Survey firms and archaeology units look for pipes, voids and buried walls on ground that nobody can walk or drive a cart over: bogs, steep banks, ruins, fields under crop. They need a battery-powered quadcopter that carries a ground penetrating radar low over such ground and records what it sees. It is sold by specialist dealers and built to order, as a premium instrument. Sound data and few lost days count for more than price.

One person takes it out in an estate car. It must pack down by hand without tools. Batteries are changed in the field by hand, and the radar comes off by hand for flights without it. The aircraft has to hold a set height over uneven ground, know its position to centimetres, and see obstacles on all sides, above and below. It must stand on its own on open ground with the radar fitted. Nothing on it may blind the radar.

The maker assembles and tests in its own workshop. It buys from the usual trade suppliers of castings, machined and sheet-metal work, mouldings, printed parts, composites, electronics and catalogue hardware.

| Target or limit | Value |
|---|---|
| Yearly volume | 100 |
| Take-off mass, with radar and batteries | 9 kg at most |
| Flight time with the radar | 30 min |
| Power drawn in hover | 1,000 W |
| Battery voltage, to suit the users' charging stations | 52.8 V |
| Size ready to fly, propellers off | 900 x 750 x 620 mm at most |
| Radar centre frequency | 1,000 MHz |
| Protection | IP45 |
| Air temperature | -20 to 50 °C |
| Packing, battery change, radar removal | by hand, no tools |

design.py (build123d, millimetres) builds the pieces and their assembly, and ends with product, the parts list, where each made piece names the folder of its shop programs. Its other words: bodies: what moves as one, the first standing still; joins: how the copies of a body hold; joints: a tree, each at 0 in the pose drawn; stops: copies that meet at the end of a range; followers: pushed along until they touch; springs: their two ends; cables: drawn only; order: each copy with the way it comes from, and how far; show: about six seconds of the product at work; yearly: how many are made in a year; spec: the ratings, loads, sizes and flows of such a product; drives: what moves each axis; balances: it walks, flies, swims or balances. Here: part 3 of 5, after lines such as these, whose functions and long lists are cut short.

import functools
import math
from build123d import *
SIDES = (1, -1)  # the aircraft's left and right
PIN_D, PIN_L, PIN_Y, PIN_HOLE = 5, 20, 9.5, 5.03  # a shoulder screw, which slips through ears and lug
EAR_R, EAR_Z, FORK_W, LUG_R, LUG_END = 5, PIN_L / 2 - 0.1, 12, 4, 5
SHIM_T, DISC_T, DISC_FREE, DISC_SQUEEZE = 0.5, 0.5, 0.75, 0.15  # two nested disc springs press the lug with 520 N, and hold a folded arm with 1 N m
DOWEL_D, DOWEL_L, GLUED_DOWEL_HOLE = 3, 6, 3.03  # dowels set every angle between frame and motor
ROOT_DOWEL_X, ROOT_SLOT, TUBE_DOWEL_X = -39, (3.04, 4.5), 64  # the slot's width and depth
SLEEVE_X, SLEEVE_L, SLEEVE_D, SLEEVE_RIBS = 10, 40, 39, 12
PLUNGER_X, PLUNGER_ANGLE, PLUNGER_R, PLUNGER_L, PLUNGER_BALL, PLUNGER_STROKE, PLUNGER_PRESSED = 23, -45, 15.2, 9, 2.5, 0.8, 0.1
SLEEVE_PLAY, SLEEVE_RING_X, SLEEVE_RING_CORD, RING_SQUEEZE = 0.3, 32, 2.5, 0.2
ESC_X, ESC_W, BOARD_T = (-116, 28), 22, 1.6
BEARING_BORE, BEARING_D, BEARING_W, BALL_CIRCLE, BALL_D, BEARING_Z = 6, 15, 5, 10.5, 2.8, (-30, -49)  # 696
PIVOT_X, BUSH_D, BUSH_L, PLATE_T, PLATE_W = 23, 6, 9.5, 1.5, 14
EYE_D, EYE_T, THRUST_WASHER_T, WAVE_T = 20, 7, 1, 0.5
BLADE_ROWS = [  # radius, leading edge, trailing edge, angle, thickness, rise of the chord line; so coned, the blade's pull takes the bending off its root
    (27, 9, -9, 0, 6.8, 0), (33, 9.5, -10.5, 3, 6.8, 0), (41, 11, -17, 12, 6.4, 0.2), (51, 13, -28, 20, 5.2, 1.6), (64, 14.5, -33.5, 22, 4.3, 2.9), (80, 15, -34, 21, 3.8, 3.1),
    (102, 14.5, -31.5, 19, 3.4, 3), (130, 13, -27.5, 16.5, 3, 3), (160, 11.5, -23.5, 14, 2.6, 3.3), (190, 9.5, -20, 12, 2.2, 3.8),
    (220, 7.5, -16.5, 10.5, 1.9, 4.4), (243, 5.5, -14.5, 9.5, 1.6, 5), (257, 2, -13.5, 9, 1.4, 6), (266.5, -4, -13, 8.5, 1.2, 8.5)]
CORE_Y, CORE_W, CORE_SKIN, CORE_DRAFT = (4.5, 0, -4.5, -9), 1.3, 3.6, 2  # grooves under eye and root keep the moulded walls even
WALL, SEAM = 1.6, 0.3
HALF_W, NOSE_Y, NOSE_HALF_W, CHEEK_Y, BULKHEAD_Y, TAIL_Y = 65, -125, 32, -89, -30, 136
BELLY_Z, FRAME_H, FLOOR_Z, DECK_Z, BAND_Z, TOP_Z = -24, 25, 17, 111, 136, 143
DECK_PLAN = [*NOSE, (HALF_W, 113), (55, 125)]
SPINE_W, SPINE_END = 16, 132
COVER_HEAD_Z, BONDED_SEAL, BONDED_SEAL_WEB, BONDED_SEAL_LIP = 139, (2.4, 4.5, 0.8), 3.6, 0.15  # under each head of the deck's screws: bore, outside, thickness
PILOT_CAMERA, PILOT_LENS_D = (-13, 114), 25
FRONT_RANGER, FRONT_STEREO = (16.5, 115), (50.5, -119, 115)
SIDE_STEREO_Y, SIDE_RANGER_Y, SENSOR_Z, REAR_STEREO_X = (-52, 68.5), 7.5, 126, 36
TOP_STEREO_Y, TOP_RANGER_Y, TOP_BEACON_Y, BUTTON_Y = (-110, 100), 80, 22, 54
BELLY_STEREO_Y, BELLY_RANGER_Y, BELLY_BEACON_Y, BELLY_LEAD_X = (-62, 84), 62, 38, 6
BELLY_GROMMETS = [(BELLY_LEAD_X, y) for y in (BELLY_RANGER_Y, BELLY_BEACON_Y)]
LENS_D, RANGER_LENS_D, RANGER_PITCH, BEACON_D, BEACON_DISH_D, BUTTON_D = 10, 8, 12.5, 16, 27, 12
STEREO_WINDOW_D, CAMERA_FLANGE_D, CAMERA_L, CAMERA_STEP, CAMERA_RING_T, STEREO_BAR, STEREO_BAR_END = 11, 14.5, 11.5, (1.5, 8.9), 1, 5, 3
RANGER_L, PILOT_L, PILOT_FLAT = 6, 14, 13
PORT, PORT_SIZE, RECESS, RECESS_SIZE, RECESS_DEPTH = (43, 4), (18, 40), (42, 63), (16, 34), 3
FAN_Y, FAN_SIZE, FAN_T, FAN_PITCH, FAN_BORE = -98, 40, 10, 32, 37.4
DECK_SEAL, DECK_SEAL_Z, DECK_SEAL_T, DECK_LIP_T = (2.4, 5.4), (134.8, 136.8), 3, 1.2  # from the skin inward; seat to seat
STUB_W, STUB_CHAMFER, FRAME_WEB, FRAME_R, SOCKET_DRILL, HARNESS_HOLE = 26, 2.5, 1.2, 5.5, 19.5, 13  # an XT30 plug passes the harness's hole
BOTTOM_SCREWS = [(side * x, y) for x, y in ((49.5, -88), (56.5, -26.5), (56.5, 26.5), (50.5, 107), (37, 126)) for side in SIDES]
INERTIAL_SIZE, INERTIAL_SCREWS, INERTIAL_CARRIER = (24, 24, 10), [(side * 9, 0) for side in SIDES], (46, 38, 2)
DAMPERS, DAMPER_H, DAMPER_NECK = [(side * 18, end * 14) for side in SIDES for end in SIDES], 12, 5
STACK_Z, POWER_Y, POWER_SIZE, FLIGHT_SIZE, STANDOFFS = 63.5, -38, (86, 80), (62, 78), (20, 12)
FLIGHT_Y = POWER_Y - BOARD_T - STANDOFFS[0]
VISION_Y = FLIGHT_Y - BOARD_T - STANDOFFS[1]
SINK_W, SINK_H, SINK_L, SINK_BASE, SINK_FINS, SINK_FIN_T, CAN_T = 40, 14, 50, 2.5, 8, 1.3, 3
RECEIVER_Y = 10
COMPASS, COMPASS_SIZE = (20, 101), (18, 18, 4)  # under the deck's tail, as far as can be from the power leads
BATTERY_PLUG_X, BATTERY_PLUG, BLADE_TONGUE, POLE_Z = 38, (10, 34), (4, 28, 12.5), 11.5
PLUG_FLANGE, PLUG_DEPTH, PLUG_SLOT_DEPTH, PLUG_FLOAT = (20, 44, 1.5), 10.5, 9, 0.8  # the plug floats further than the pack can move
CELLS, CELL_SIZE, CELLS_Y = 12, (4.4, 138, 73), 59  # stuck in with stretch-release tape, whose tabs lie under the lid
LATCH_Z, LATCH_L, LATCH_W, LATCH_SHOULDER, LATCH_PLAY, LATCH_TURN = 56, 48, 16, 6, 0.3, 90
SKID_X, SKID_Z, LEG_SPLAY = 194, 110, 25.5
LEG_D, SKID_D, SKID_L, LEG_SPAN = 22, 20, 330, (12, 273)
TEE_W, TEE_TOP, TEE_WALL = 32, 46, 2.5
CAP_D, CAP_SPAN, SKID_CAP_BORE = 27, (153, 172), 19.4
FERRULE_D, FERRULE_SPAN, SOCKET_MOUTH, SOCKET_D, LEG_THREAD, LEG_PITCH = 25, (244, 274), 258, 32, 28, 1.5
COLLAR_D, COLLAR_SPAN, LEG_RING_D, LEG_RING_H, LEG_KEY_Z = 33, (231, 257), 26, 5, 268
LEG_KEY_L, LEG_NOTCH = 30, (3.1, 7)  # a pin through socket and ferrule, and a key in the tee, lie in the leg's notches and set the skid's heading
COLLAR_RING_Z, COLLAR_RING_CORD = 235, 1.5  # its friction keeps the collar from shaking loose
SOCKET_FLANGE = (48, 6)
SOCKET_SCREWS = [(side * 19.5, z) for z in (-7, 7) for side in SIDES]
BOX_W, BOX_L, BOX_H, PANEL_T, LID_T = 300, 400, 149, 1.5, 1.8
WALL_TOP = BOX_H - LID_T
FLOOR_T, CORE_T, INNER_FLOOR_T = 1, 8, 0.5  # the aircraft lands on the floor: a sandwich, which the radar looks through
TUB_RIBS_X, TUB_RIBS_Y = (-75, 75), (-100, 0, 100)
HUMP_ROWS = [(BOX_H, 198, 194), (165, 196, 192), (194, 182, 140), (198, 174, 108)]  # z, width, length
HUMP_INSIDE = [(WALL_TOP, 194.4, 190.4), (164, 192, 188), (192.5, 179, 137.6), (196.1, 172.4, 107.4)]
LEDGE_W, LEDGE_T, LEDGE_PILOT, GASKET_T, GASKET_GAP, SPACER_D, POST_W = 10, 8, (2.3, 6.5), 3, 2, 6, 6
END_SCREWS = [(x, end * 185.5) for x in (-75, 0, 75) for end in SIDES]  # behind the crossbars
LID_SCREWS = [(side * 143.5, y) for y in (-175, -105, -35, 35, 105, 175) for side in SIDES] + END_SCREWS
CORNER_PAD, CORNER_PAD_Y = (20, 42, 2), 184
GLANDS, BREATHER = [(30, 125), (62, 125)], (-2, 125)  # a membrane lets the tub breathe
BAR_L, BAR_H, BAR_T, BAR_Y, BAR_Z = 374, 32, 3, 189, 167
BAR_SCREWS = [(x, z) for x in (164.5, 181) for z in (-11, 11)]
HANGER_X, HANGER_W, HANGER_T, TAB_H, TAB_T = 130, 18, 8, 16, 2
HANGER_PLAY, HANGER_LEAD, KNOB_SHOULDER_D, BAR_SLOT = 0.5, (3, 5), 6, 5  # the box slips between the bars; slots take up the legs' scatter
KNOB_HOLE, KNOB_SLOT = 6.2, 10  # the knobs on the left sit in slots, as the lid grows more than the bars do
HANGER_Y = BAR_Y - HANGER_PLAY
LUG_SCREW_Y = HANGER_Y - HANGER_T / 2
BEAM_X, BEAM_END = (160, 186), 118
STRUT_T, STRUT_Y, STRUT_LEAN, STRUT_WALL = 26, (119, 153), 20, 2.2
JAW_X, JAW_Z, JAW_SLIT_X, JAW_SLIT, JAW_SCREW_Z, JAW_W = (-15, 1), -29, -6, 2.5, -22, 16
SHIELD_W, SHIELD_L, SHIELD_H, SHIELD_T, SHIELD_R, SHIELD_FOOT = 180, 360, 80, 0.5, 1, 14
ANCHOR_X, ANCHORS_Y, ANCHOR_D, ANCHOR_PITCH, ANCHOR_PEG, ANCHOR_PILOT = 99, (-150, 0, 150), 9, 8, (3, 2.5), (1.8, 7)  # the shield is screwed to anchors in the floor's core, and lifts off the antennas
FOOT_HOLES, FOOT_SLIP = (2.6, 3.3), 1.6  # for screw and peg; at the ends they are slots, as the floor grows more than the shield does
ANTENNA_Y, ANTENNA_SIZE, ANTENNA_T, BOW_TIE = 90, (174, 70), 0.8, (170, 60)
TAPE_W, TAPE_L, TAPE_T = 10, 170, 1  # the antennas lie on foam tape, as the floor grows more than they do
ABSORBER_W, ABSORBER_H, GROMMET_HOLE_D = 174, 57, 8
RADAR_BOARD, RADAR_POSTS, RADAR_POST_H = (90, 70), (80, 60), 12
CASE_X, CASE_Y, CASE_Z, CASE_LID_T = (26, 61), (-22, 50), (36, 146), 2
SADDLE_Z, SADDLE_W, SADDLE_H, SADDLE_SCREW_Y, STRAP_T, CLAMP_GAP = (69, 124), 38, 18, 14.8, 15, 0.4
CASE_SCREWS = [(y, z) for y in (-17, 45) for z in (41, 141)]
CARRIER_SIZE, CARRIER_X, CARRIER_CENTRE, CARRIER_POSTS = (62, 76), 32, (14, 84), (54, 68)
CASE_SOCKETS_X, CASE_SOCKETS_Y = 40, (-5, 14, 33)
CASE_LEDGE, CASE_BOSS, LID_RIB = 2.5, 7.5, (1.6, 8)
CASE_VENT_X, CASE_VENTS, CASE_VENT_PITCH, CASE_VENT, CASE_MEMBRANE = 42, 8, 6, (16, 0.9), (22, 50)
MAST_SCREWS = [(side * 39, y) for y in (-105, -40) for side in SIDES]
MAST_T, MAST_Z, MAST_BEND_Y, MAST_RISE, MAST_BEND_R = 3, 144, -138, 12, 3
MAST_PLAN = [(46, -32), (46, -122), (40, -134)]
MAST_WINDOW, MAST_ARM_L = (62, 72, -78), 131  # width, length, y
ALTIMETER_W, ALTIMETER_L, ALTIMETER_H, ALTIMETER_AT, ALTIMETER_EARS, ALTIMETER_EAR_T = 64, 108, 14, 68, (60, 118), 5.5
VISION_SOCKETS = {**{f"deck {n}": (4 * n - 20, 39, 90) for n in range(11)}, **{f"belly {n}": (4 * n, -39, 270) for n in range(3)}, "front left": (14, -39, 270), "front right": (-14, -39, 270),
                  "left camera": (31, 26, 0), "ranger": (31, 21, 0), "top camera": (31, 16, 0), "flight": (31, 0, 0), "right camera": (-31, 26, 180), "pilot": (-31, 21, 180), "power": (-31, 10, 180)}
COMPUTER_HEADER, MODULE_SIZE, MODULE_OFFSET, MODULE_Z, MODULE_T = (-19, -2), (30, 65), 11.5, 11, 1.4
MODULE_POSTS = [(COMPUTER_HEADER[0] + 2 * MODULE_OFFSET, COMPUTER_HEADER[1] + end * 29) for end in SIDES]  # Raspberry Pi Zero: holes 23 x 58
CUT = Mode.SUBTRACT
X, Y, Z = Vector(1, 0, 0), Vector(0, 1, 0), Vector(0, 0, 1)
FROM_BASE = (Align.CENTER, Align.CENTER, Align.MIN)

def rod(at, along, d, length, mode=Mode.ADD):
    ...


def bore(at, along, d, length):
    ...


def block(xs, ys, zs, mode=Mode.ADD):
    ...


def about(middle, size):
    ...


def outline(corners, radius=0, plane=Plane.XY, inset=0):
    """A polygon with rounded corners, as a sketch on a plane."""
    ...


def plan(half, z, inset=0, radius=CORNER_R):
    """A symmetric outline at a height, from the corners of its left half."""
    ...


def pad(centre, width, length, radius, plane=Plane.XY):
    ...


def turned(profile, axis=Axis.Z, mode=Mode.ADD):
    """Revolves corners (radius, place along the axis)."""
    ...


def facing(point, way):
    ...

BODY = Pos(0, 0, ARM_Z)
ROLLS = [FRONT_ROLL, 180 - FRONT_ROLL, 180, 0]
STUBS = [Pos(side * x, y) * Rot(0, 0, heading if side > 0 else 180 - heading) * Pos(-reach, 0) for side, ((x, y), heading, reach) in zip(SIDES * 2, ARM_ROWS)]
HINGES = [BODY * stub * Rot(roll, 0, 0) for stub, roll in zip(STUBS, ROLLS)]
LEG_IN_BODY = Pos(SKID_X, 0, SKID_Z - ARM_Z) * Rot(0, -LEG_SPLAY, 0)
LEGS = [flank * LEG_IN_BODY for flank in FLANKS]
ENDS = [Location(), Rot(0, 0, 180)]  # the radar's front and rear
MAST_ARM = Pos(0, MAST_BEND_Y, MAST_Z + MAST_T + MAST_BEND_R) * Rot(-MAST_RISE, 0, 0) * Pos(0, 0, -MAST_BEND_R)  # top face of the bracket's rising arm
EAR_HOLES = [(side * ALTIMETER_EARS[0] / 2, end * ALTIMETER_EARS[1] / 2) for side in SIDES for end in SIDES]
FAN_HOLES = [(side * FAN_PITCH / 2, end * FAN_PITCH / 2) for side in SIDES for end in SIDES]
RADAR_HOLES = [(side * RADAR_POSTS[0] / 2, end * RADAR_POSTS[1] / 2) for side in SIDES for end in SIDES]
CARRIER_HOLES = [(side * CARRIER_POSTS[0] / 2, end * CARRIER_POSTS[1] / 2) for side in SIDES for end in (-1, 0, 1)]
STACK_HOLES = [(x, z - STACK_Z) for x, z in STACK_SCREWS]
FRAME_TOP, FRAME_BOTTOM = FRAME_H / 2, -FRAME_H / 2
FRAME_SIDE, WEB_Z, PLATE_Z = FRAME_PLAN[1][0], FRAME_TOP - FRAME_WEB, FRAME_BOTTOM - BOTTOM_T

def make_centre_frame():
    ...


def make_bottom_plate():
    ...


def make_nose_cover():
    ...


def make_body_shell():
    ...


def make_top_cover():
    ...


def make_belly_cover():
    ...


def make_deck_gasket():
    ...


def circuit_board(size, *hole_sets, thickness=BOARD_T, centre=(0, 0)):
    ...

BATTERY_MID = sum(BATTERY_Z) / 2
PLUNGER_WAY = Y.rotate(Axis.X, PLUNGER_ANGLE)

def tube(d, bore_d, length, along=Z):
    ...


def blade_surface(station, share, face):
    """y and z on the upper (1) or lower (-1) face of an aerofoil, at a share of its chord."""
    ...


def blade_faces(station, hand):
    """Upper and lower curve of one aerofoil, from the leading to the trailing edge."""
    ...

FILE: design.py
def aerofoil(hand):
    """The origin is the pivot; hand 1 turns anticlockwise, seen from above."""
    sections = [Face(Wire(blade_faces(station, hand))) for station in BLADE_ROWS]
    with BuildPart() as foil:
        loft(sections)
    return foil.part


def blade_eye():
    bore_r, face_r = BUSH_D / 2 + 0.1, EYE_D / 2 - 0.1
    with BuildPart() as eye:
        turned([(bore_r, -EYE_T / 2), (face_r, -EYE_T / 2), (EYE_D / 2, 0), (face_r, EYE_T / 2), (bore_r, EYE_T / 2)])
    return eye.part


def blade_cores(hand):
    """A ring in the eye, and grooves along the root that run out in the lower face."""
    middle, under, slope = (EYE_D + BUSH_D) / 4, -EYE_T, math.tan(math.radians(CORE_DRAFT))
    groove = lambda at, floor: [(at - CORE_W / 2, floor), (at - CORE_W / 2 - slope * (floor - under), under), (at + CORE_W / 2 + slope * (floor - under), under), (at + CORE_W / 2, floor)]
    with BuildPart() as cores:
        turned(groove(middle, EYE_T / 2 - CORE_SKIN))
        for y in CORE_Y:
            start = (math.sqrt(middle ** 2 - y ** 2), EYE_T / 2 - CORE_SKIN - 0.1) if abs(y) < middle else (EYE_D / 2 + 2, -EYE_T / 2)
            height = lambda station, face: blade_surface(station, (station[1] - y) / (station[1] - station[2]), face)[1]
            floors = [start, *[(station[0] - PIVOT_X, height(station, 1) - CORE_SKIN) for station in BLADE_ROWS[2:4]], (BLADE_ROWS[4][0] - PIVOT_X, height(BLADE_ROWS[4], -1) - 0.4)]
            loft([outline(groove(hand * y, floor), plane=Plane.YZ.offset(x)) for x, floor in floors], ruled=True)
    return cores.part


def blade(hand):
    with BuildPart() as part:
        add([aerofoil(hand), blade_eye()])
        add(blade_cores(hand), mode=CUT)
    return part.part


def make_anticlockwise_propeller_blade():
    return blade(1)


def make_clockwise_propeller_blade():
    return blade(-1)


# Legs

FERRULE_R, LEG_SEAT_R = FERRULE_D / 2 - 0.05, LEG_D / 2 + 0.05
FERRULE_PROFILE = [(LEG_SEAT_R + 0.4, FERRULE_SPAN[0]), (LEG_THREAD / 2 - 1, FERRULE_SPAN[0]), (LEG_THREAD / 2, FERRULE_SPAN[0] + 1), (LEG_THREAD / 2, SOCKET_MOUTH), (FERRULE_R, SOCKET_MOUTH),
                   (FERRULE_R, FERRULE_SPAN[1] - 0.4), (FERRULE_R - 0.4, FERRULE_SPAN[1]), (LEG_SEAT_R, FERRULE_SPAN[1]), (LEG_SEAT_R, FERRULE_SPAN[0] + 0.4)]
RING_Z = FERRULE_SPAN[0] - LEG_RING_H
COLLAR_PROFILE = [(LEG_D / 2 + 0.2, COLLAR_SPAN[0]), (13, COLLAR_SPAN[0]), (13.5, COLLAR_SPAN[0] + 0.5), (13.5, RING_Z - 3), (COLLAR_D / 2 - 1.5, RING_Z - 3), (COLLAR_D / 2, RING_Z - 1.5),
                  (COLLAR_D / 2, COLLAR_SPAN[1] - 1), (COLLAR_D / 2 - 1, COLLAR_SPAN[1]), (LEG_THREAD / 2, COLLAR_SPAN[1]), (LEG_THREAD / 2, RING_Z), (LEG_D / 2 + 0.2, RING_Z)]
COLLAR_GROOVE_D, COLLAR_GROOVE_W = LEG_D + 2 * (1 - RING_SQUEEZE) * COLLAR_RING_CORD, 2
LEG_RING_PROFILE = [(LEG_SEAT_R, RING_Z), (LEG_RING_D / 2, RING_Z), (LEG_RING_D / 2, FERRULE_SPAN[0]), (LEG_SEAT_R, FERRULE_SPAN[0])]


def make_leg_socket():
    """In the body's coordinates, for the left side."""
    width, thick = SOCKET_FLANGE
    with BuildPart() as socket:
        with Locations(LEG_IN_BODY):
            rod((0, 0, SOCKET_MOUTH), Z, SOCKET_D, 50)
        block((FRAME_SIDE, FRAME_SIDE + thick), about(0, width), (FRAME_BOTTOM, FRAME_TOP))
        block((0, FRAME_SIDE), about(0, width), (PLATE_Z - SEAM, 50), CUT)
        extrude(outline([(0, FRAME_TOP), (74, FRAME_TOP), (110, -16), (110, 60), (0, 60)], plane=Plane.XZ), width, both=True, mode=CUT)
        with Locations(LEG_IN_BODY):
            bore((0, 0, SOCKET_MOUTH), Z, FERRULE_D, FERRULE_SPAN[1] - SOCKET_MOUTH + 0.4)
            bore((0, -SOCKET_D, LEG_KEY_Z), Y, GLUED_DOWEL_HOLE, 2 * SOCKET_D)
        for y, z in SOCKET_SCREWS:
            bore((FRAME_SIDE, y, z), X, 3.4, thick)
    return socket.part


def make_leg_ferrule():
    with BuildPart() as ferrule:
        turned(FERRULE_PROFILE)
        bore((0, -FERRULE_D, LEG_KEY_Z), Y, 2.98, 2 * FERRULE_D)
    return ferrule.part


def make_leg_collar():
    with BuildPart() as collar:
        turned(COLLAR_PROFILE)
        bore((0, 0, COLLAR_RING_Z - COLLAR_GROOVE_W / 2), Z, COLLAR_GROOVE_D, COLLAR_GROOVE_W)
    return collar.part


def make_leg_ring():
    with BuildPart() as ring:
        turned(LEG_RING_PROFILE)
    return ring.part


def make_leg_tube():
    with BuildPart() as leg:
        rod((0, 0, LEG_SPAN[0]), Z, LEG_D, LEG_SPAN[1] - LEG_SPAN[0])
        bore((0, 0, LEG_SPAN[0]), Z, LEG_D - 2, LEG_SPAN[1] - LEG_SPAN[0])
        for end in LEG_SPAN:
            block(about(0, LEG_NOTCH[0]), about(0, 2 * LEG_D), about(end, 2 * LEG_NOTCH[1]), CUT)
    return leg.part


def make_skid_tube():
    with BuildPart() as skid:
        add(tube(SKID_D, SKID_D - 2, SKID_L, Y))
        bore((0, SKID_L / 2, 0), Z.rotate(Axis.Y, -LEG_SPLAY), GLUED_DOWEL_HOLE, SKID_D)
    return skid.part


def make_skid_tee():
    with BuildPart() as tee:
        rod((0, -TEE_W / 2, 0), Y, SKID_D + 2 * TEE_WALL, TEE_W)
        chamfer(tee.edges().filter_by(GeomType.CIRCLE), 0.8)
        turned([(0, 0), (12, 0), (LEG_D / 2 + TEE_WALL, 11), (LEG_D / 2 + TEE_WALL, TEE_TOP - 1), (LEG_D / 2 + TEE_WALL - 1, TEE_TOP), (0, TEE_TOP)])
        bore((0, -TEE_W, 0), Y, SKID_D + 0.15, 2 * TEE_W)
        bore((0, 0, LEG_SPAN[0]), Z, LEG_D + 0.15, TEE_TOP)
        for side in SIDES:  # keys for the leg, and the dowel that centres the skid
            block(about(0, LEG_NOTCH[0] - 0.1), (side * (LEG_D / 2 - 4), side * (LEG_D / 2 + 1)), (LEG_SPAN[0], LEG_SPAN[0] + LEG_NOTCH[1] - 1))
        bore((0, 0, 0), Z, GLUED_DOWEL_HOLE, LEG_SPAN[0])
    return tee.part


def make_skid_cap():
    """Rubber, stretched over the skid's end."""
    (start, end), r, seat_r = CAP_SPAN, CAP_D / 2, SKID_CAP_BORE / 2
    with BuildPart() as cap:
        turned([(seat_r, start), (r - 1.5, start), (r - 0.5, start + 1), (r - 0.5, start + 3), (r - 1.2, start + 4), (r, start + 5), (r, start + 8), (r - 1, start + 9), (r, start + 10),
                (r, end - 3), (r - 1.5, end), (r - 3.5, end), (r - 4, SKID_L / 2 + 2), (0, SKID_L / 2 + 2), (0, SKID_L / 2), (seat_r, SKID_L / 2)], Axis.Y)
    return cap.part


# Radar mount. A corner bracket's origin is on the skid's axis; end -1 reaches forward

STRUT_MID = sum(STRUT_Y) / 2


def corner_bracket(end):
    beam_x, beam_z = [x - SKID_X for x in BEAM_X], about(BAR_Z - SKID_Z, BAR_H)
    span = lambda a, b: (end * a, end * b)
    wall = STRUT_WALL
    with BuildPart() as bracket:
        with Locations(Rot(0, -STRUT_LEAN, 0)):
            block(about(0, STRUT_T), span(*STRUT_Y), (0, 70))
        block(beam_x, span(BEAM_END, BAR_Y), beam_z)
        rod((0, end * STRUT_Y[0], 0), end * Y, STRUT_T + 1, STRUT_Y[1] - STRUT_Y[0])
        extrude(pad((sum(JAW_X) / 2, JAW_Z / 2 - 2), JAW_X[1] - JAW_X[0], -JAW_Z - 4, 2, Plane.XZ.offset(-end * STRUT_MID)), JAW_W / 2, both=True)
        # hollow, with two holes for the powder
        block((beam_x[0] + wall, beam_x[1] - wall), span(BEAM_END + wall, BAR_Y - 9), (beam_z[0] + wall, beam_z[1] - wall), CUT)
        with Locations(Rot(0, -STRUT_LEAN, 0)):
            block(about(0, STRUT_T - 2 * wall), span(STRUT_Y[0] + wall, STRUT_Y[1] - wall), (14, 58), CUT)
            bore((0, end * STRUT_MID, 0), Z, 8, 15)
        bore((sum(beam_x) / 2, end * (BAR_Y - 20), beam_z[0]), Z, 10, wall)
        bore((0, 0, 0), end * Y, SKID_D, BAR_Y)
        block(about(JAW_SLIT_X, JAW_SLIT), span(0, BAR_Y), (JAW_Z, 0), CUT)
        bore((JAW_X[1], end * STRUT_MID, JAW_SCREW_Z), -X, 4.5, JAW_X[1] - JAW_SLIT_X)
        bore((JAW_X[0], end * STRUT_MID, JAW_SCREW_Z), X, 5, JAW_SLIT_X - JAW_X[0])
        for x, z in BAR_SCREWS:
            bore((x - SKID_X, end * BAR_Y, BAR_Z - SKID_Z + z), -end * Y, 4, 7.5)
    return bracket.part


def make_corner_bracket():
    return corner_bracket(-1)


def make_mirrored_corner_bracket():
    return corner_bracket(1)


def make_crossbar():
    with BuildPart() as bar:
        with BuildSketch() as blank:
            Rectangle(BAR_L, BAR_H)
            chamfer(blank.vertices(), 2)
            with Locations(*[(side * x, z) for x, z in BAR_SCREWS for side in SIDES]):
                SlotOverall(BAR_SLOT, 3.4, mode=CUT)
            with Locations((-HANGER_X, 0)):
                Circle(KNOB_HOLE / 2, mode=CUT)
            with Locations((HANGER_X, 0)):
                SlotOverall(KNOB_SLOT, KNOB_HOLE, mode=CUT)
        extrude(amount=BAR_T)
    return bar.part


def make_hanger_lug():
    """For the front end, with the origin under the lug on the floor's middle line."""
    edge, face, back, top = -BOX_L / 2, -HANGER_Y, HANGER_T - HANGER_Y, BAR_Z + HANGER_W / 2
    with BuildPart() as lug:
        block(about(0, HANGER_W), (edge - TAB_T, face + 24), (BOX_H, BOX_H + 1.8))
        extrude(pad((0, BOX_H - TAB_H / 2 + 0.9), HANGER_W, TAB_H + 1.8, 1.5, Plane.XZ.offset(0.2 - edge)), TAB_T - 0.2)
        block(about(0, HANGER_W), (face, back), (BOX_H, BAR_Z))
        rod((0, face, BAR_Z), Y, HANGER_W, HANGER_T)
        extrude(outline([(face, top), (face + HANGER_LEAD[0], top), (face, top - HANGER_LEAD[1])], plane=Plane.YZ), HANGER_W, both=True, mode=CUT)
        extrude(outline([(back, BOX_H + 1), (face + 22, BOX_H + 1), (back, BAR_Z - 5)], plane=Plane.YZ), 1.5, both=True)
        bore((0, face, BAR_Z), Y, 6, HANGER_T)
        bore((0, -LUG_SCREW_Y, BOX_H), Z, 2.3, 9)
    return lug.part


# Radar. The tub is bonded from sheet

ROOM_W, ROOM_L, WALL_H = BOX_W - 2 * PANEL_T, BOX_L - 2 * PANEL_T, WALL_TOP - FLOOR_T
FLOOR_TOP, LEDGE_TOP = FLOOR_T + CORE_T + INNER_FLOOR_T, WALL_TOP - GASKET_GAP
POST_L = LEDGE_TOP - LEDGE_T - FLOOR_TOP
SHIELD_TOP = FLOOR_TOP + SHIELD_H
ANCHORS = [(side * ANCHOR_X, y) for y in ANCHORS_Y for side in SIDES]


def panel(width, length, thickness=PANEL_T):
    with BuildPart() as sheet:
        Box(width, length, thickness, align=FROM_BASE)
    return sheet.part


def make_tub_floor():
    return panel(BOX_W, BOX_L, FLOOR_T)


def floor_layer(thickness):
    """A layer of the sandwich, with the anchors' cut-outs."""
    with BuildPart() as layer:
        with BuildSketch():
            Rectangle(ROOM_W, ROOM_L)
            with Locations(*ANCHORS):
                SlotCenterToCenter(ANCHOR_PITCH, ANCHOR_D + 0.3, rotation=90, mode=CUT)
        extrude(amount=thickness)
    return layer.part


def make_tub_inner_floor():
    return floor_layer(INNER_FLOOR_T)


def make_shield_anchor():
    """Potted into the floor with epoxy; its top, at z = 0, is flush. The screw is on -Y, the peg on +Y."""
    with BuildPart() as anchor:
        with BuildSketch():
            SlotCenterToCenter(ANCHOR_PITCH, ANCHOR_D, rotation=90)
        extrude(amount=FLOOR_T - FLOOR_TOP)
        chamfer(anchor.edges().group_by(Axis.Z)[0], 0.5)
        rod((0, ANCHOR_PITCH / 2, 0), Z, *ANCHOR_PEG)
        chamfer(anchor.edges().group_by(Axis.Z)[-1], 0.7)
        bore((0, -ANCHOR_PITCH / 2, 0), -Z, *ANCHOR_PILOT)
    return anchor.part


def make_tub_end():
    return panel(BOX_W, WALL_H)


def make_tub_side():
    return panel(ROOM_L, WALL_H)


def make_tub_corner_pad():
    return panel(*CORNER_PAD)


def make_tub_corner_post():
    return panel(POST_W, POST_W, POST_L)


def rim_ring(thickness, hole_d, hole_depth, play=0):
    with BuildPart() as ring:
        with BuildSketch():
            Rectangle(ROOM_W - play, ROOM_L - play)
            RectangleRounded(ROOM_W - 2 * LEDGE_W, ROOM_L - 2 * LEDGE_W, 6, mode=CUT)
            with Locations(*[(x, y + math.copysign(3, y)) for x, y in END_SCREWS]):
                RectangleRounded(12, 16, 5)
        extrude(amount=thickness)
        for x, y in LID_SCREWS:
            bore((x, y, thickness), -Z, hole_d, hole_depth)
    return ring.part


def make_tub_ledge():
    """The screws' holes are blind, so that no water gets past the gasket."""
    return rim_ring(LEDGE_T, *LEDGE_PILOT)


def make_lid_gasket():
    return rim_ring(GASKET_T, SPACER_D + 0.2, GASKET_T, 0.6)


LUG_SCREWS = [(side * end * HANGER_X, -end * LUG_SCREW_Y) for end in SIDES for side in SIDES]


def hump(rows, radius):
    """Sections of the lid's raised middle."""
    return [pad((0, 0), width, length, radius, Plane.XY.offset(z)) for z, width, length in rows]


def make_radar_lid():
    with BuildPart() as lid:
        block(about(0, BOX_W), about(0, BOX_L), (WALL_TOP, BOX_H))
        loft(hump(HUMP_ROWS, 4), ruled=True)
        fillet(lid.faces().filter_by(Plane.XY).sort_by()[1].inner_wires()[0].edges(), 1.5)
        loft(hump(HUMP_INSIDE, 2), ruled=True, mode=CUT)
        for x, y in LID_SCREWS + LUG_SCREWS:
            bore((x, y, WALL_TOP), Z, 3.4, LID_T)
        for x, y in [*GLANDS, BREATHER]:
            bore((x, y, WALL_TOP), Z, 12.2, LID_T)
    return lid.part


def hat(half, plane):
    """The shield's section: a top, two walls and two feet, with the bends' radii."""
    t = SHIELD_T
    right = [(half + SHIELD_FOOT, 0), (half + SHIELD_FOOT, t), (half, t), (half, SHIELD_H)]
    inner = [(half - t, SHIELD_H - t), (half - t, 0)]
    with BuildSketch(plane) as section:
        Polygon(*right, *[(-x, z) for x, z in reversed(right)], *[(-x, z) for x, z in reversed(inner)], *inner, align=None)
        for corner, radius in ((right[2], SHIELD_R), (right[3], SHIELD_R + t), (inner[0], SHIELD_R), (inner[1], SHIELD_R + t)):
            fillet([v for v in section.vertices() if math.dist((abs(v.X), v.Y), corner) < 0.01], radius)
    return section.sketch


COAX_HOLES = [(0, side * ANTENNA_Y) for side in SIDES]
FOOT_SLOTS = [(x, y + end * ANCHOR_PITCH / 2, d, FOOT_SLIP if y else 0) for x, y in ANCHORS for end, d in zip((-1, 1), FOOT_HOLES)]  # x, y, width, travel


def make_antenna_shield():
    with BuildPart() as shield:
        extrude(hat(SHIELD_W / 2, Plane.XZ), SHIELD_L / 2, both=True)
        for x, y in COAX_HOLES:
            bore((x, y, SHIELD_H), -Z, GROMMET_HOLE_D, 1)
        for x, y in RADAR_HOLES:
            bore((x, y, SHIELD_H), -Z, 3.4, 1)
        with BuildSketch():
            for x, y, d, slip in FOOT_SLOTS:
                with Locations((x, y)):
                    SlotCenterToCenter(slip, d, rotation=90) if slip else Circle(d / 2)
        extrude(amount=SHIELD_T, mode=CUT)
    return shield.part


PARTITION_W, PARTITION_H, PARTITION_TAB = SHIELD_W - 2 * SHIELD_T, SHIELD_H - SHIELD_T - SHIELD_R, 8


def make_shield_partition():
    """Closes each end of the shield and parts the two antennas: a channel that stands on end."""
    half, t = PARTITION_W / 2, SHIELD_T
    with BuildPart() as partition:
        with BuildSketch() as section:
            Polygon((half, PARTITION_TAB), (half - t, PARTITION_TAB), (half - t, t), (t - half, t), (t - half, PARTITION_TAB), (-half, PARTITION_TAB), (-half, 0), (half, 0), align=None)
            fillet(section.vertices().group_by(Axis.Y)[0], SHIELD_R + t)
            fillet([v for v in section.vertices() if abs(v.Y - t) < 0.01], SHIELD_R)
        extrude(amount=PARTITION_H)
    return partition.part


def make_absorber():
    with BuildPart() as foam:
        Box(ABSORBER_W, ABSORBER_W, ABSORBER_H, align=FROM_BASE)
        bore((0, 0, 0), Z, GROMMET_HOLE_D + 5, ABSORBER_H)
    return foam.part


# Survey computer, in the left leg's coordinates

CASE_MOUTH = CASE_X[1] - CASE_LID_T


def case_outline(x, inset=0):
    return pad((sum(CASE_Y) / 2, sum(CASE_Z) / 2), CASE_Y[1] - CASE_Y[0] - 2 * inset, CASE_Z[1] - CASE_Z[0] - 2 * inset, 2.5 - inset, Plane.YZ.offset(x))


def case_seal(x, inset=0):
    """The ledge that the lid's gasket lies on, with a pad at each screw."""
    with BuildSketch(Plane.YZ.offset(x)) as band:
        Rectangle(4 * CASE_Z[1], 4 * CASE_Z[1])
        with Locations((sum(CASE_Y) / 2, sum(CASE_Z) / 2)):
            Rectangle(CASE_Y[1] - CASE_Y[0] - 2 * (WALL + CASE_LEDGE), CASE_Z[1] - CASE_Z[0] - 2 * (WALL + CASE_LEDGE), mode=CUT)
        with Locations(*CASE_SCREWS):
            Rectangle(CASE_BOSS, CASE_BOSS)
        add(Plane.YZ.to_local_coords(case_outline(0, inset)), mode=Mode.INTERSECT)
    return band.sketch


def make_computer_case():
    ledge = CASE_MOUTH - GASKET_GAP
    with BuildPart() as case:
        extrude(case_outline(CASE_X[0]), CASE_MOUTH - CASE_X[0])
        extrude(case_outline(CASE_X[0] + WALL, WALL), CASE_MOUTH, mode=CUT)
        for z in SADDLE_Z:
            block((CLAMP_GAP, CASE_X[0]), about(0, SADDLE_W), about(z, SADDLE_H))
            block((14, CASE_X[0] - 1), about(0, SADDLE_W - 6), about(z, SADDLE_H), CUT)
            for side in SIDES:
                bore((0, side * SADDLE_SCREW_Y, z), X, 4, 9)
        bore((0, 0, 0), Z, LEG_D, CASE_Z[1])
        extrude(case_seal(ledge, WALL / 2), WALL, dir=-X)
        for y, z in CASE_SCREWS:
            block((ledge - 8, ledge), about(y, CASE_BOSS), about(z, CASE_BOSS))
            bore((ledge, y, z), -X, 1.8, 7)
        for y, z in CARRIER_HOLES:
            place = (CARRIER_X, CARRIER_CENTRE[0] + y, CARRIER_CENTRE[1] + z)
            rod(place, -X, 5.4, CARRIER_X - CASE_X[0] - 1)
            bore(place, -X, 1.8, 5.4)
        rod((CARRIER_X, *CARRIER_CENTRE), -X, 5.4, CARRIER_X - CASE_X[0] - 1)  # bears the board's middle
        for y in CASE_SOCKETS_Y:
            bore((CASE_SOCKETS_X, y, CASE_Z[1]), -Z, 10.2, WALL)
        with Locations((CASE_VENT_X, CARRIER_CENTRE[0], CASE_Z[0])):  # vents, which a membrane closes to water
            with GridLocations(0, CASE_VENT_PITCH, 1, CASE_VENTS):
                Box(*CASE_VENT, 2 * WALL + 1, mode=CUT)
    return case.part


def make_computer_gasket():
    """Flat, as it is cut; X and Y are the leg's Y and Z."""
    with BuildPart() as gasket:
        extrude(Plane.YZ.to_local_coords(case_seal(0, WALL + 0.1)), GASKET_T, dir=Z)
        for y, z in CASE_SCREWS:
            bore((y, z, 0), Z, 2.4, GASKET_T)
    return gasket.part


def make_computer_lid():
    thick, deep = LID_RIB
    inset = WALL + CASE_LEDGE + 0.5 + thick / 2
    (low_y, low_z), (high_y, high_z), clear = CASE_SCREWS[0], CASE_SCREWS[-1], CASE_BOSS / 2 + 0.5
    with BuildPart() as lid:
        extrude(case_outline(CASE_MOUTH), CASE_LID_T)
        for side, y, z in zip(SIDES, CASE_Y, CASE_Z):  # ribs, which press the gasket evenly
            block((CASE_MOUTH - deep, CASE_MOUTH), about(y + side * inset, thick), (low_z + clear, high_z - clear))
            block((CASE_MOUTH - deep, CASE_MOUTH), (low_y + clear, high_y - clear), about(z + side * inset, thick))
        for y, z in CASE_SCREWS:
            bore((CASE_MOUTH, y, z), X, 2.6, CASE_LID_T)
    return lid.part


def make_computer_strap():
    with BuildPart() as strap:
        block((-STRAP_T, -CLAMP_GAP), about(0, SADDLE_W), about(0, SADDLE_H))
        chamfer(strap.edges().filter_by(Axis.Z).group_by(Axis.X)[0], 1)
        Cylinder(LEG_D / 2, SADDLE_H, mode=CUT)
        for side in SIDES:
            bore((0, side * SADDLE_SCREW_Y, 0), -X, 3.4, STRAP_T)
            bore((-6, side * SADDLE_SCREW_Y, 0), -X, 6, STRAP_T)
    return strap.part


MAST_ARM_W = 2 * MAST_PLAN[-1][0]


def make_altimeter_bracket():
    """In the body's coordinates."""
    root = [*MAST_PLAN, (MAST_ARM_W / 2, MAST_BEND_Y)]
    bend_axis = Axis((0, MAST_BEND_Y, MAST_Z + MAST_T + MAST_BEND_R), -X)
    with BuildPart() as bracket:
        extrude(plan(root, MAST_Z, radius=0), MAST_T, dir=Z)
        revolve(bracket.faces().sort_by(Axis.Y)[0], bend_axis, MAST_RISE)
        extrude(pad((0, MAST_WINDOW[2]), *MAST_WINDOW[:2], 6, Plane.XY.offset(MAST_Z)), MAST_T, mode=CUT)
        for x, y in MAST_SCREWS:
            bore((x, y, MAST_Z), Z, 3.4, MAST_T)
        with Locations(MAST_ARM):
            block(about(0, MAST_ARM_W), (-MAST_ARM_L, 0), (-MAST_T, 0))
            for x, y in EAR_HOLES:
                bore((x, y - ALTIMETER_AT, 0), -Z, 3.4, MAST_T)
        extrude(pad((0, -ALTIMETER_AT), ALTIMETER_W + 1, ALTIMETER_L + 1, 3, Plane(MAST_ARM)), -MAST_T, mode=CUT)
    return bracket.part


# Bought parts

SCREW_HEADS = {"ISO4762": {2.5: (4.5, 2.5), 3: (5.5, 3), 4: (7, 4)}, "ISO7380": {2.5: (4.7, 1.4), 3: (5.7, 1.65), 4: (7.6, 2.2)}, "TAPPING": {2.2: (4.2, 1.8), 2.9: (5.5, 2.4)}}


def make_screw(standard, d, length):
    head, high = SCREW_HEADS[standard][d]
    crown = {"ISO4762": [(head / 2, 0.9 * high), (0.45 * head, high)], "ISO7380": [(head / 2, 0.15 * high), (0.45 * head, 0.42 * high), (0.35 * head, 0.75 * high), (0.21 * head, high)],
             "TAPPING": [(head / 2, 0.55 * high), (0.33 * head, high)]}[standard]
    tip = (0.1 * d, 0.8 * d) if standard == "TAPPING" else (0.38 * d, 0.12 * d)
    with BuildPart() as screw:
        turned([(0, -length), (tip[0], -length), (d / 2, tip[1] - length), (d / 2, 0), (head / 2, 0), *crown, (0, high)])
        with BuildSketch(Plane.XY.offset(high)):
            if standard == "TAPPING":
                Rectangle(0.9 * d, 0.25 * d)
                Rectangle(0.25 * d, 0.9 * d)
            else:
                RegularPolygon(d * (0.41 if standard == "ISO4762" else 0.32), 6, major_radius=False)
        extrude(amount=-0.55 * high, mode=CUT)
    return screw.part


def make_countersunk_screw(d, length, head_d):
    """ISO 10642; the origin is the middle of the head's top."""
    head_h = (head_d - d) / 2
    with BuildPart() as screw:
        turned([(0, -length), (0.38 * d, -length), (d / 2, 0.12 * d - length), (d / 2, -head_h), (head_d / 2, 0), (0, 0)])
        with BuildSketch():
            RegularPolygon(0.32 * d, 6, major_radius=False)
        extrude(amount=-0.6 * head_h, mode=CUT)
    return screw.part


def make_thumb_screw(d, length, collar_d, collar_h, head_d, head_h, shoulder=()):
    top, r = collar_h + head_h, head_d / 2
    neck = [(d / 2, -shoulder[1]), (shoulder[0] / 2, 0.5 - shoulder[1]), (shoulder[0] / 2, 0)] if shoulder else [(d / 2, 0)]
    with BuildPart() as screw:
        turned([(0, -length), (d / 2 - 0.4, -length), (d / 2, 0.4 - length), *neck, (collar_d / 2, 0), (collar_d / 2, collar_h), (r - 0.4, collar_h), (r, collar_h + 0.4), (r, top - 0.4), (r - 0.4, top), (0, top)])
    return screw.part


def make_shoulder_screw(length):
    """5 mm, with an M4 thread; the origin is the shoulder's end."""
    top = length + 4
    with BuildPart() as screw:
        turned([(0, -8), (2, -8), (2, -1.5), (1.5, -1.5), (1.5, 0), (2.49, 0), (2.49, length), (4.5, length), (4.5, top - 0.4), (4.1, top), (0, top)])
        with BuildSketch(Plane.XY.offset(top)):
            RegularPolygon(1.25, 6, major_radius=False)
        extrude(amount=-2, mode=CUT)
    return screw.part


def make_lock_nut():
    with BuildPart() as nut:
        add(make_hexagon(7, 3.2, 4))
        turned([(2, 3.2), (3.3, 3.2), (3.3, 4.5), (2.8, 5), (2, 5)])
    return nut.part


def make_disc_spring():
    """As it is free."""
    with BuildPart() as disc:
        turned([(5, 0), (5, DISC_T), (2.6, DISC_FREE), (2.6, DISC_FREE - DISC_T)])
    return disc.part


def make_plunger_body():
    """The nose lies on z = 0."""
    with BuildPart() as body:
        rod((0, 0, 0), -Z, 4, PLUNGER_L)
        chamfer(body.edges().filter_by(GeomType.CIRCLE), 0.3)
        bore((0, 0, 0), -Z, PLUNGER_BALL + 0.1, 5.5)
        block(about(0, 4), about(0, 0.6), (-PLUNGER_L, 0.7 - PLUNGER_L), CUT)
    return body.part


def make_ball(d):
    with BuildPart() as ball:
        Sphere(d / 2)
    return ball.part


def make_damping_ball():
    """Buttons into the frame's web, whose underside is z = 0, and into the carrier."""
    neck, under = DAMPER_NECK / 2, -DAMPER_H - INERTIAL_CARRIER[2]
    with BuildPart() as ball:
        turned([(1.5, FRAME_WEB + 1.5), (3.3, FRAME_WEB + 1.5), (4.2, FRAME_WEB), (neck, FRAME_WEB), (neck, 0), (4.2, 0), (4.2, -1.2), (3, -2), (4.8, -4.5), (4.8, 4.5 - DAMPER_H), (3, 2 - DAMPER_H),
                (4.2, 1.2 - DAMPER_H), (4.2, -DAMPER_H), (neck, -DAMPER_H), (neck, under), (4.2, under), (3.3, under - 1.5), (1.5, under - 1.5), (1.5, 2 - DAMPER_H), (3.8, 4.8 - DAMPER_H), (3.8, -4.8), (1.5, -2)])
    return ball.part

def make_insert(d, length):
    return tube(d + 1, d, length, -Z)


def make_washer(bore_d, d, thickness):
    return tube(d, bore_d, thickness)


def make_wave_spring(bore_d, d):
    """Three waves, at their working height."""
    strip, turns = 0.15, [math.radians(10 * k) for k in range(36)]
    wave = (WAVE_T - strip) / 2
    rims = [Edge.make_spline([(size / 2 * math.cos(a), size / 2 * math.sin(a), wave + wave * math.cos(3 * a)) for a in turns], periodic=True) for size in (bore_d, d)]
    with BuildPart() as spring:
        extrude(Face.make_surface_from_curves(*rims), strip, dir=Z)
    return spring.part


def make_dowel(d, length):
    with BuildPart() as pin:
        Cylinder(d / 2, length, align=FROM_BASE)
        chamfer(pin.edges().filter_by(GeomType.CIRCLE), d / 10)
    return pin.part


def make_hexagon(flats, high, bore_d):
    with BuildPart() as nut:
        with BuildSketch():
            RegularPolygon(flats / 2, 6, major_radius=False)
            Circle(bore_d / 2, mode=CUT)
        extrude(amount=high)
    return nut.part


def make_standoff(length):
    with BuildPart() as standoff:
        with BuildSketch():
            RegularPolygon(2.75, 6, major_radius=False)
        extrude(amount=length)
        rod((0, 0, 0), -Z, 3, 6)
        bore((0, 0, length), -Z, 3, 6)
    return standoff.part


def make_bearing_inner_ring():
    with BuildPart() as ring:
        add(tube(8.9, BEARING_BORE, BEARING_W))
        chamfer(ring.edges().filter_by(GeomType.CIRCLE).group_by(SortBy.RADIUS)[0], 0.2)
        with Locations((0, 0, BEARING_W / 2)):
            Torus(BALL_CIRCLE / 2, BALL_D / 2 + 0.02, mode=CUT)
    return ring.part


def make_bearing_outer_ring():
    with BuildPart() as ring:
        turned([(6.05, 0), (BEARING_D / 2, 0), (BEARING_D / 2, BEARING_W), (6.05, BEARING_W), (6.05, BEARING_W - 0.3), (4.5, BEARING_W - 0.3), (4.5, 0.3), (6.05, 0.3)])
        with Locations((0, 0, BEARING_W / 2)):
            Torus(BALL_CIRCLE / 2, BALL_D / 2)
    return ring.part


def make_o_ring(bore_d, cord):
    with BuildPart() as ring:
        Torus((bore_d + cord) / 2, cord / 2)
    return ring.part


def make_bonded_seal_lip():
    """As it is free; it stands out of its steel ring on both sides."""
    r, web, thick, lip = BONDED_SEAL[0] / 2, BONDED_SEAL_WEB / 2 - 0.01, BONDED_SEAL[2], BONDED_SEAL_LIP
    crest = (r + 0.6 * (web - r), r + 0.9 * (web - r))
    with BuildPart() as seal:
        turned([(r, 0.3 * thick), (crest[0], -lip), (crest[1], -lip), (web, 0), (web, thick), (crest[1], thick + lip), (crest[0], thick + lip), (r, 0.7 * thick)])
    return seal.part


def make_grommet():
    """For a sheet that lies under z = 0."""
    r, lip = GROMMET_HOLE_D / 2, 1.8
    with BuildPart() as grommet:
        turned([(2.5, lip), (r + 1.3, lip), (r + 2, 0), (r, 0), (r, -1), (r + 2, -1), (r + 1.3, -1 - lip), (2.5, -1 - lip)])
    return grommet.part


def make_cable_gland():
    with BuildPart() as gland:
        turned([(0, -8), (6, -8), (6, 5.5), (8.3, 5.5), (8.3, 16), (7.9, 17.2), (6, 22), (0, 22)])
        with BuildSketch():
            RegularPolygon(7.5, 6, major_radius=False)
        extrude(amount=3.5)
        bore((0, 0, -8), Z, 5, 30)
    return gland.part


def make_vent_plug():
    with BuildPart() as vent:
        turned([(0, -8), (6, -8), (6, 3), (7.5, 3), (7.5, 6), (6.5, 7), (0, 7)])
        with BuildSketch():
            RegularPolygon(8, 6, major_radius=False)
        extrude(amount=3)
        bore((0, 0, -8), Z, 7, 11)  # the membrane lies over this bore, under a cap with slits
    return vent.part


def make_panel_socket(pins):
    with BuildPart() as socket:
        turned([(0, -12), (5, -12), (5, 0), (6.5, 0), (6.5, 3), (4, 3), (4, -4), (0, -4)])
        with Locations((0, 0, -8)):
            with PolarLocations(2, pins):
                Cylinder(0.5, 4, align=FROM_BASE, mode=CUT)
    return socket.part


def make_cable_plug(pins):
    with BuildPart() as plug:
        turned([(0, -4), (4, -4), (4, 3), (6, 3), (6, 11), (5, 12), (0, 12)])
        with Locations((0, 0, -7)):
            with PolarLocations(2, pins):
                Cylinder(0.45, 3, align=FROM_BASE)
    return plug.part


# Sensors look along +Z; their flange is stuck to the inside of the wall, at z = 0


def make_stereo_camera():
    """It stands on its ring of tape. The step on +Y takes the bar."""
    face, back, lens, r = -CAMERA_RING_T, -CAMERA_RING_T - CAMERA_L, LENS_D / 2, CAMERA_FLANGE_D / 2
    with BuildPart() as camera:
        turned([(0, back), (6.5, back), (6.5, face - 1), (r, face - 1), (r, face), (lens, face), (lens, 2.2), (lens - 0.8, 2.2), (lens - 1, 1.9), (0, 2.2)])
        block(about(0, 2 * r), (CAMERA_STEP[0], r), (back, face - CAMERA_STEP[1]), CUT)
    return camera.part


def make_stereo_bar(baseline):
    """In the coordinates of the pair's middle."""
    side, under = CAMERA_STEP[0] + STEREO_BAR / 2, -CAMERA_RING_T - CAMERA_STEP[1] - STEREO_BAR / 2
    length = baseline + 2 * STEREO_BAR_END
    with BuildPart() as bar:
        block(about(0, length), about(side, STEREO_BAR), about(under, STEREO_BAR))
        bore((-length / 2, side, under), X, 3.5, length)
    return bar.part


def make_range_sensor():
    with BuildPart() as sensor:
        extrude(pad((0, 0), RANGER_PITCH + 10, 10, 4.9), -RANGER_L)
        with GridLocations(RANGER_PITCH, 0, 2, 1):
            Cylinder(RANGER_LENS_D / 2, 2, align=FROM_BASE)
    return sensor.part


def make_pilot_camera():
    with BuildPart() as camera:
        r = PILOT_LENS_D / 2
        turned([(0, -PILOT_L), (10, -PILOT_L), (10, -4), (r + 1.5, -4), (r + 1.5, 0), (r, 0), (r, 4.4), (r - 1, 4.4), (r - 1.3, 4), (0, 4.4)])
        block(about(0, 2 * r), (-PILOT_FLAT, -2 * r), (-4, 0), CUT)
    return camera.part


def make_beacon():
    with BuildPart() as beacon:
        r = BEACON_D / 2
        turned([(0, -4), (r + 2, -4), (r + 2, 0), (r, 0), (r, 3), (r - 1, 4.6), (r - 4, 6), (0, 6.3)])
    return beacon.part


def make_power_button():
    with BuildPart() as button:
        r = BUTTON_D / 2
        turned([(0, -7), (r + 2, -7), (r + 2, 0), (r, 0), (r, 2.2), (r - 1, 2.6), (0, 2.6)])
    return button.part


def make_module(width, length, high):
    with BuildPart() as module:
        extrude(pad((0, 0), width, length, 1.5), high)
    return module.part


def make_vision_module():
    with BuildPart() as module:
        add(circuit_board(FLIGHT_SIZE, (3.2, STACK_HOLES)))
        block(about(0, SINK_W + 2), about(0, SINK_L + 4), (BOARD_T, BOARD_T + CAN_T))
        for x, y, heading in VISION_SOCKETS.values():
            with Locations(Pos(x, y) * Rot(0, 0, heading)):
                block((-4, 0), about(0, 3.4), (-2.6, 0))
    return module.part


def make_inertial_unit():
    with BuildPart() as sensor:
        add(make_module(*INERTIAL_SIZE))
        for x, y in INERTIAL_SCREWS:
            bore((x, y, 0), Z, 2.5, 5)
    return sensor.part


def make_computer_module():
    """The origin is the middle of its 2 x 20 header, on the carrier's face."""
    with BuildPart() as module:
        block(about(0, 5), about(0, 51), (0, MODULE_Z))
        extrude(pad((MODULE_OFFSET, 0), *MODULE_SIZE, 3, Plane.XY.offset(MODULE_Z)), MODULE_T)
        for x, y in MODULE_POSTS:
            bore((x - COMPUTER_HEADER[0], y - COMPUTER_HEADER[1], MODULE_Z), Z, 2.75, MODULE_T)
        for y, size in ((-6, 15), (11, 12)):  # processor and radio
            block(about(MODULE_OFFSET + 1, size), about(y, size), (MODULE_Z, MODULE_Z + 2.8))
    return module.part


def make_satellite_antenna():
    with BuildPart() as antenna:
        turned([(0, 0), (17, 0), (17, 3), (13, 3), (13, 35), (0, 35)])
    return antenna.part


def make_fan_frame():
    with BuildPart() as frame:
        extrude(pad((0, 0), FAN_SIZE, FAN_SIZE, 3.4), FAN_T)
        bore((0, 0, 0), Z, FAN_BORE, FAN_T)
        rod((0, 0, 0), Z, 21, 2)
        with PolarLocations(14.5, 3, -90):
            Box(10, 3.8, 2, align=FROM_BASE)
        for x, y in FAN_HOLES:
            bore((x, y, 0), Z, 3.5, FAN_T)
    return frame.part


def make_fan_rotor():
    with BuildPart() as rotor:
        rod((0, 0, 2), Z, 21, 7.5)
        for k in range(7):
            with Locations(Rot(0, 0, 360 / 7 * k) * Pos(13.5, 0, 6) * Rot(38, 0, 0)):
                Box(8, 9, 0.8)
    return rotor.part


def make_cell_pack():
    thick, length, high = CELL_SIZE
    with BuildPart() as pack:
        with GridLocations(thick, 0, CELLS, 1):
            Box(thick - 0.5, length, high)
        Box(CELLS * thick, length - 4, high - 4)
        block(about(0, CELLS * thick - 8), (-length / 2 - 4, 0), about(0, high - 16))  # protection board on the tabs
    return pack.part


def make_battery_plug():
    slot = [size + 0.3 for size in BLADE_TONGUE[:2]]
    with BuildPart() as plug:
        block(about(0, BATTERY_PLUG[0]), (0, PLUG_DEPTH), about(0, BATTERY_PLUG[1]))
        extrude(pad((0, 0), *PLUG_FLANGE[:2], 1, Plane.XZ), -PLUG_FLANGE[2])
        block(about(0, slot[0]), (0, PLUG_SLOT_DEPTH), about(0, slot[1]), CUT)
        loft([pad((0, 0), slot[0] + 2 * more, slot[1] + 2 * more, 0.1, Plane.XZ.offset(more - 0.8)) for more in (0.8, 0)], mode=CUT)
    return plug.part


def make_battery_socket():
    high = BULKHEAD_Y - POWER_Y
    with BuildPart() as socket:
        block(about(0, BATTERY_PLUG[0]), (0, high), about(0, BATTERY_PLUG[1]))
        block(about(0, BLADE_TONGUE[0]), (high, high + BLADE_TONGUE[2]), about(0, BLADE_TONGUE[1]))
        chamfer(socket.edges().group_by(Axis.Y)[-1], 1)
    return socket.part


def make_port_plug():
    with BuildPart() as plug:
        extrude(pad((0, 0), PORT_SIZE[0] - 0.4, PORT_SIZE[1] - 0.4, 3), 4.5)
        chamfer(plug.edges().group_by(Axis.Z)[-1], 1)
        block(about(0, 4.64), about(0, 15.64), (-5, 0))
    return plug.part


def make_altimeter():
    with BuildPart() as altimeter:
        extrude(pad((0, 0), ALTIMETER_W, ALTIMETER_L, 3, Plane.XY.offset(3)), -3 - ALTIMETER_H)
        chamfer(altimeter.edges().group_by(Axis.Z)[0], 1)
        for x, y in EAR_HOLES:
            extrude(pad((x, y - math.copysign(4, y)), 10, 17, 4.5), ALTIMETER_EAR_T)
            bore((x, y, 0), Z, 3, ALTIMETER_EAR_T)
    return altimeter.part


def make_port_socket():
    with BuildPart() as socket:
        extrude(pad((0, 0), 12, 24, 1.5), -6)
        block(about(0, 4.6), about(0, 15.6), (-4, 0), CUT)
    return socket.part


# Places of the copies

def each(places, *offsets):
    return [place * offset for place in places for offset in offsets]


def sensor_place(point, way, across=None):
    return BODY * Plane(Vector(point) - way * WALL, x_dir=across, z_dir=way).location


def stack_place(y):
    return BODY * Plane((0, y, STACK_Z), x_dir=X, z_dir=-Y).location


STEREO_PAIRS = {  # the middle of the pair's windows, the way that it looks, the side that its bar lies on, its baseline
    "front": ((0, *FRONT_STEREO[1:]), -Y, Z, 2 * FRONT_STEREO[0]),
    **{name: ((side * HALF_W, sum(SIDE_STEREO_Y) / 2, SENSOR_Z), side * X, -Z, SIDE_STEREO_Y[1] - SIDE_STEREO_Y[0]) for name, side in zip(("left", "right"), SIDES)},
    "rear": ((0, DECK_PLAN[-1][1], SENSOR_Z), Y, -Z, 2 * REAR_STEREO_X),
    "top": ((0, sum(TOP_STEREO_Y) / 2, TOP_Z), Z, -X, TOP_STEREO_Y[1] - TOP_STEREO_Y[0]),
    "belly": ((0, sum(BELLY_STEREO_Y) / 2, BELLY_Z), -Z, -X, BELLY_STEREO_Y[1] - BELLY_STEREO_Y[0])}
BASELINES = {name: pair[3] for name, pair in STEREO_PAIRS.items()}
PAIR_PLACES = {name: sensor_place(point, way, aside.cross(way)) for name, (point, way, aside, _) in STEREO_PAIRS.items()}
STEREO_PLACES = [place * Pos(side * BASELINES[name] / 2, 0) for name, place in PAIR_PLACES.items() for side in SIDES]
RANGER_PLACES = [sensor_place((FRONT_RANGER[0], NOSE_Y - 0.5 - WALL, FRONT_RANGER[1]), -Y, Z), *[sensor_place((side * HALF_W, SIDE_RANGER_Y, SENSOR_Z), side * X, Y) for side in SIDES],
                 sensor_place((0, DECK_PLAN[-1][1], SENSOR_Z), Y, X), sensor_place((0, TOP_RANGER_Y, TOP_Z), Z, X), sensor_place((0, BELLY_RANGER_Y, BELLY_Z), -Z, X)]
PILOT_PLACE = sensor_place((PILOT_CAMERA[0], NOSE_Y, PILOT_CAMERA[1]), -Y, X)
BEACON_PLACES = [sensor_place((0, TOP_BEACON_Y, TOP_Z), Z), sensor_place((0, BELLY_BEACON_Y, BELLY_Z), -Z)]
BUTTON_PLACE = sensor_place((0, BUTTON_Y, TOP_Z), Z)
POWER_PLACE, FLIGHT_PLACE, VISION_PLACE = stack_place(POWER_Y), stack_place(FLIGHT_Y), stack_place(VISION_Y)
INERTIAL_PLACE = BODY * Pos(0, 0, WEB_Z - DAMPER_H)
FAN_PLACE = BODY * Pos(0, FAN_Y, FRAME_TOP)
RECEIVER_PLACE = BODY * Pos(0, RECEIVER_Y, DECK_Z + WALL)
COMPASS_PLACE = BODY * Pos(*COMPASS, TOP_Z - WALL - COMPASS_SIZE[2])
BATTERIES = [BODY * Pos(0, 0, BATTERY_MID) * Rot(0, turn, 0) for turn in (0, 180)]
LATCH = BODY * Plane((0, SPINE_END, LATCH_Z), x_dir=-X, z_dir=Y).location
SLEEVES = each(HINGES, Pos(SLEEVE_X, 0))
PINS = [hinge * Pos(0, PIN_Y) * Rot(180 * (roll > 90), 0, 0) * Pos(0, 0, EAR_Z - PIN_L) for hinge, roll in zip(HINGES, ROLLS)]  # heads upward
PLUNGERS = each(HINGES, facing(PLUNGER_X * X + PLUNGER_R * PLUNGER_WAY, PLUNGER_WAY))
SKIDS = [end * Pos(SKID_X, 0, SKID_Z) for end in ENDS]
JAWS = [(skid, end) for end in (-1, 1) for skid in SKIDS]
BAR_HOLES = [(skid, (x - SKID_X, end * BAR_Y, BAR_Z - SKID_Z + z), end * Y) for skid, end in JAWS for x, z in BAR_SCREWS]
HANGERS = each(ENDS, *[Pos(side * HANGER_X, 0) for side in SIDES])
POST_X, POST_Y = (ROOM_W - POST_W) / 2, (ROOM_L - POST_W) / 2
TUB_RIBS = each(ENDS, *[Pos(x, -POST_Y, FLOOR_TOP) for x in TUB_RIBS_X]) + each(ENDS, *[Pos(POST_X, y, FLOOR_TOP) for y in TUB_RIBS_Y])
SHIELD = Pos(0, 0, FLOOR_TOP)
ANTENNAS = [Pos(x, y, FLOOR_TOP + TAPE_T) for x, y in COAX_HOLES]
TAPES = each(ANTENNAS, *[Pos(0, end * (ANTENNA_SIZE[1] / 2 - TAPE_W), -TAPE_T) * Rot(0, 0, 90) for end in SIDES])
RADAR_PLACE = Pos(0, 0, SHIELD_TOP + RADAR_POST_H)
CARRIER_PLACE = LEGS[0] * Plane((CARRIER_X, *CARRIER_CENTRE), x_dir=Y, z_dir=X).location
CASE_SOCKETS = [LEGS[0] * Pos(CASE_SOCKETS_X, y, CASE_Z[1]) for y in CASE_SOCKETS_Y]
ALTIMETER = BODY * MAST_ARM * Pos(0, -ALTIMETER_AT)
DOWN = Rot(180, 0, 0)

if __name__ == "__main__":
    cap_m3 = {length: make_screw("ISO4762", 3, length) for length in (8, 10, 12, 20)}
    button_m3 = {length: make_screw("ISO7380", 3, length) for length in (6, 8)}
    small_tapping = {length: make_screw("TAPPING", 2.2, length) for length in (6.5, 9.5)}
    tapping = {length: make_screw("TAPPING", 2.9, length) for length in (9.5, 16)}
    small_button = make_screw("ISO7380", 2.5, 6)
    insert_m3, wave_spring, dowel, tub_post = make_insert(3, 5), make_wave_spring(6.2, 9), make_dowel(DOWEL_D, DOWEL_L), make_tub_corner_post()

    def copies(piece, places):
        return [place * piece for place in places]

    assembly = Compound(children=[
        # body
        BODY * make_centre_frame(),  # Centre frame-1
        *copies(dowel, [BODY * stub * Pos(ROOT_DOWEL_X, 0, FRAME_BOTTOM) for stub in STUBS]),  # Root dowel
        BODY * Pos(0, 0, PLATE_Z) * make_bottom_plate(),  # Bottom plate-1
        *copies(make_grommet(), [BODY * Pos(x, y, FRAME_BOTTOM) for x, y in BELLY_GROMMETS]),  # Plate grommet
        *copies(button_m3[6], [BODY * Pos(x, y, PLATE_Z) * DOWN for x, y in BOTTOM_SCREWS]),  # Plate screw, thread lock
        BODY * make_body_shell(),  # Body shell-1
        BODY * make_nose_cover(),  # Nose cover-1
        BODY * make_top_cover(),  # Top cover-1
        BODY * make_belly_cover(),  # Belly cover-1
        BODY * Pos(0, 0, (sum(DECK_SEAL_Z) - DECK_SEAL_T) / 2) * make_deck_gasket(),  # Deck gasket-1
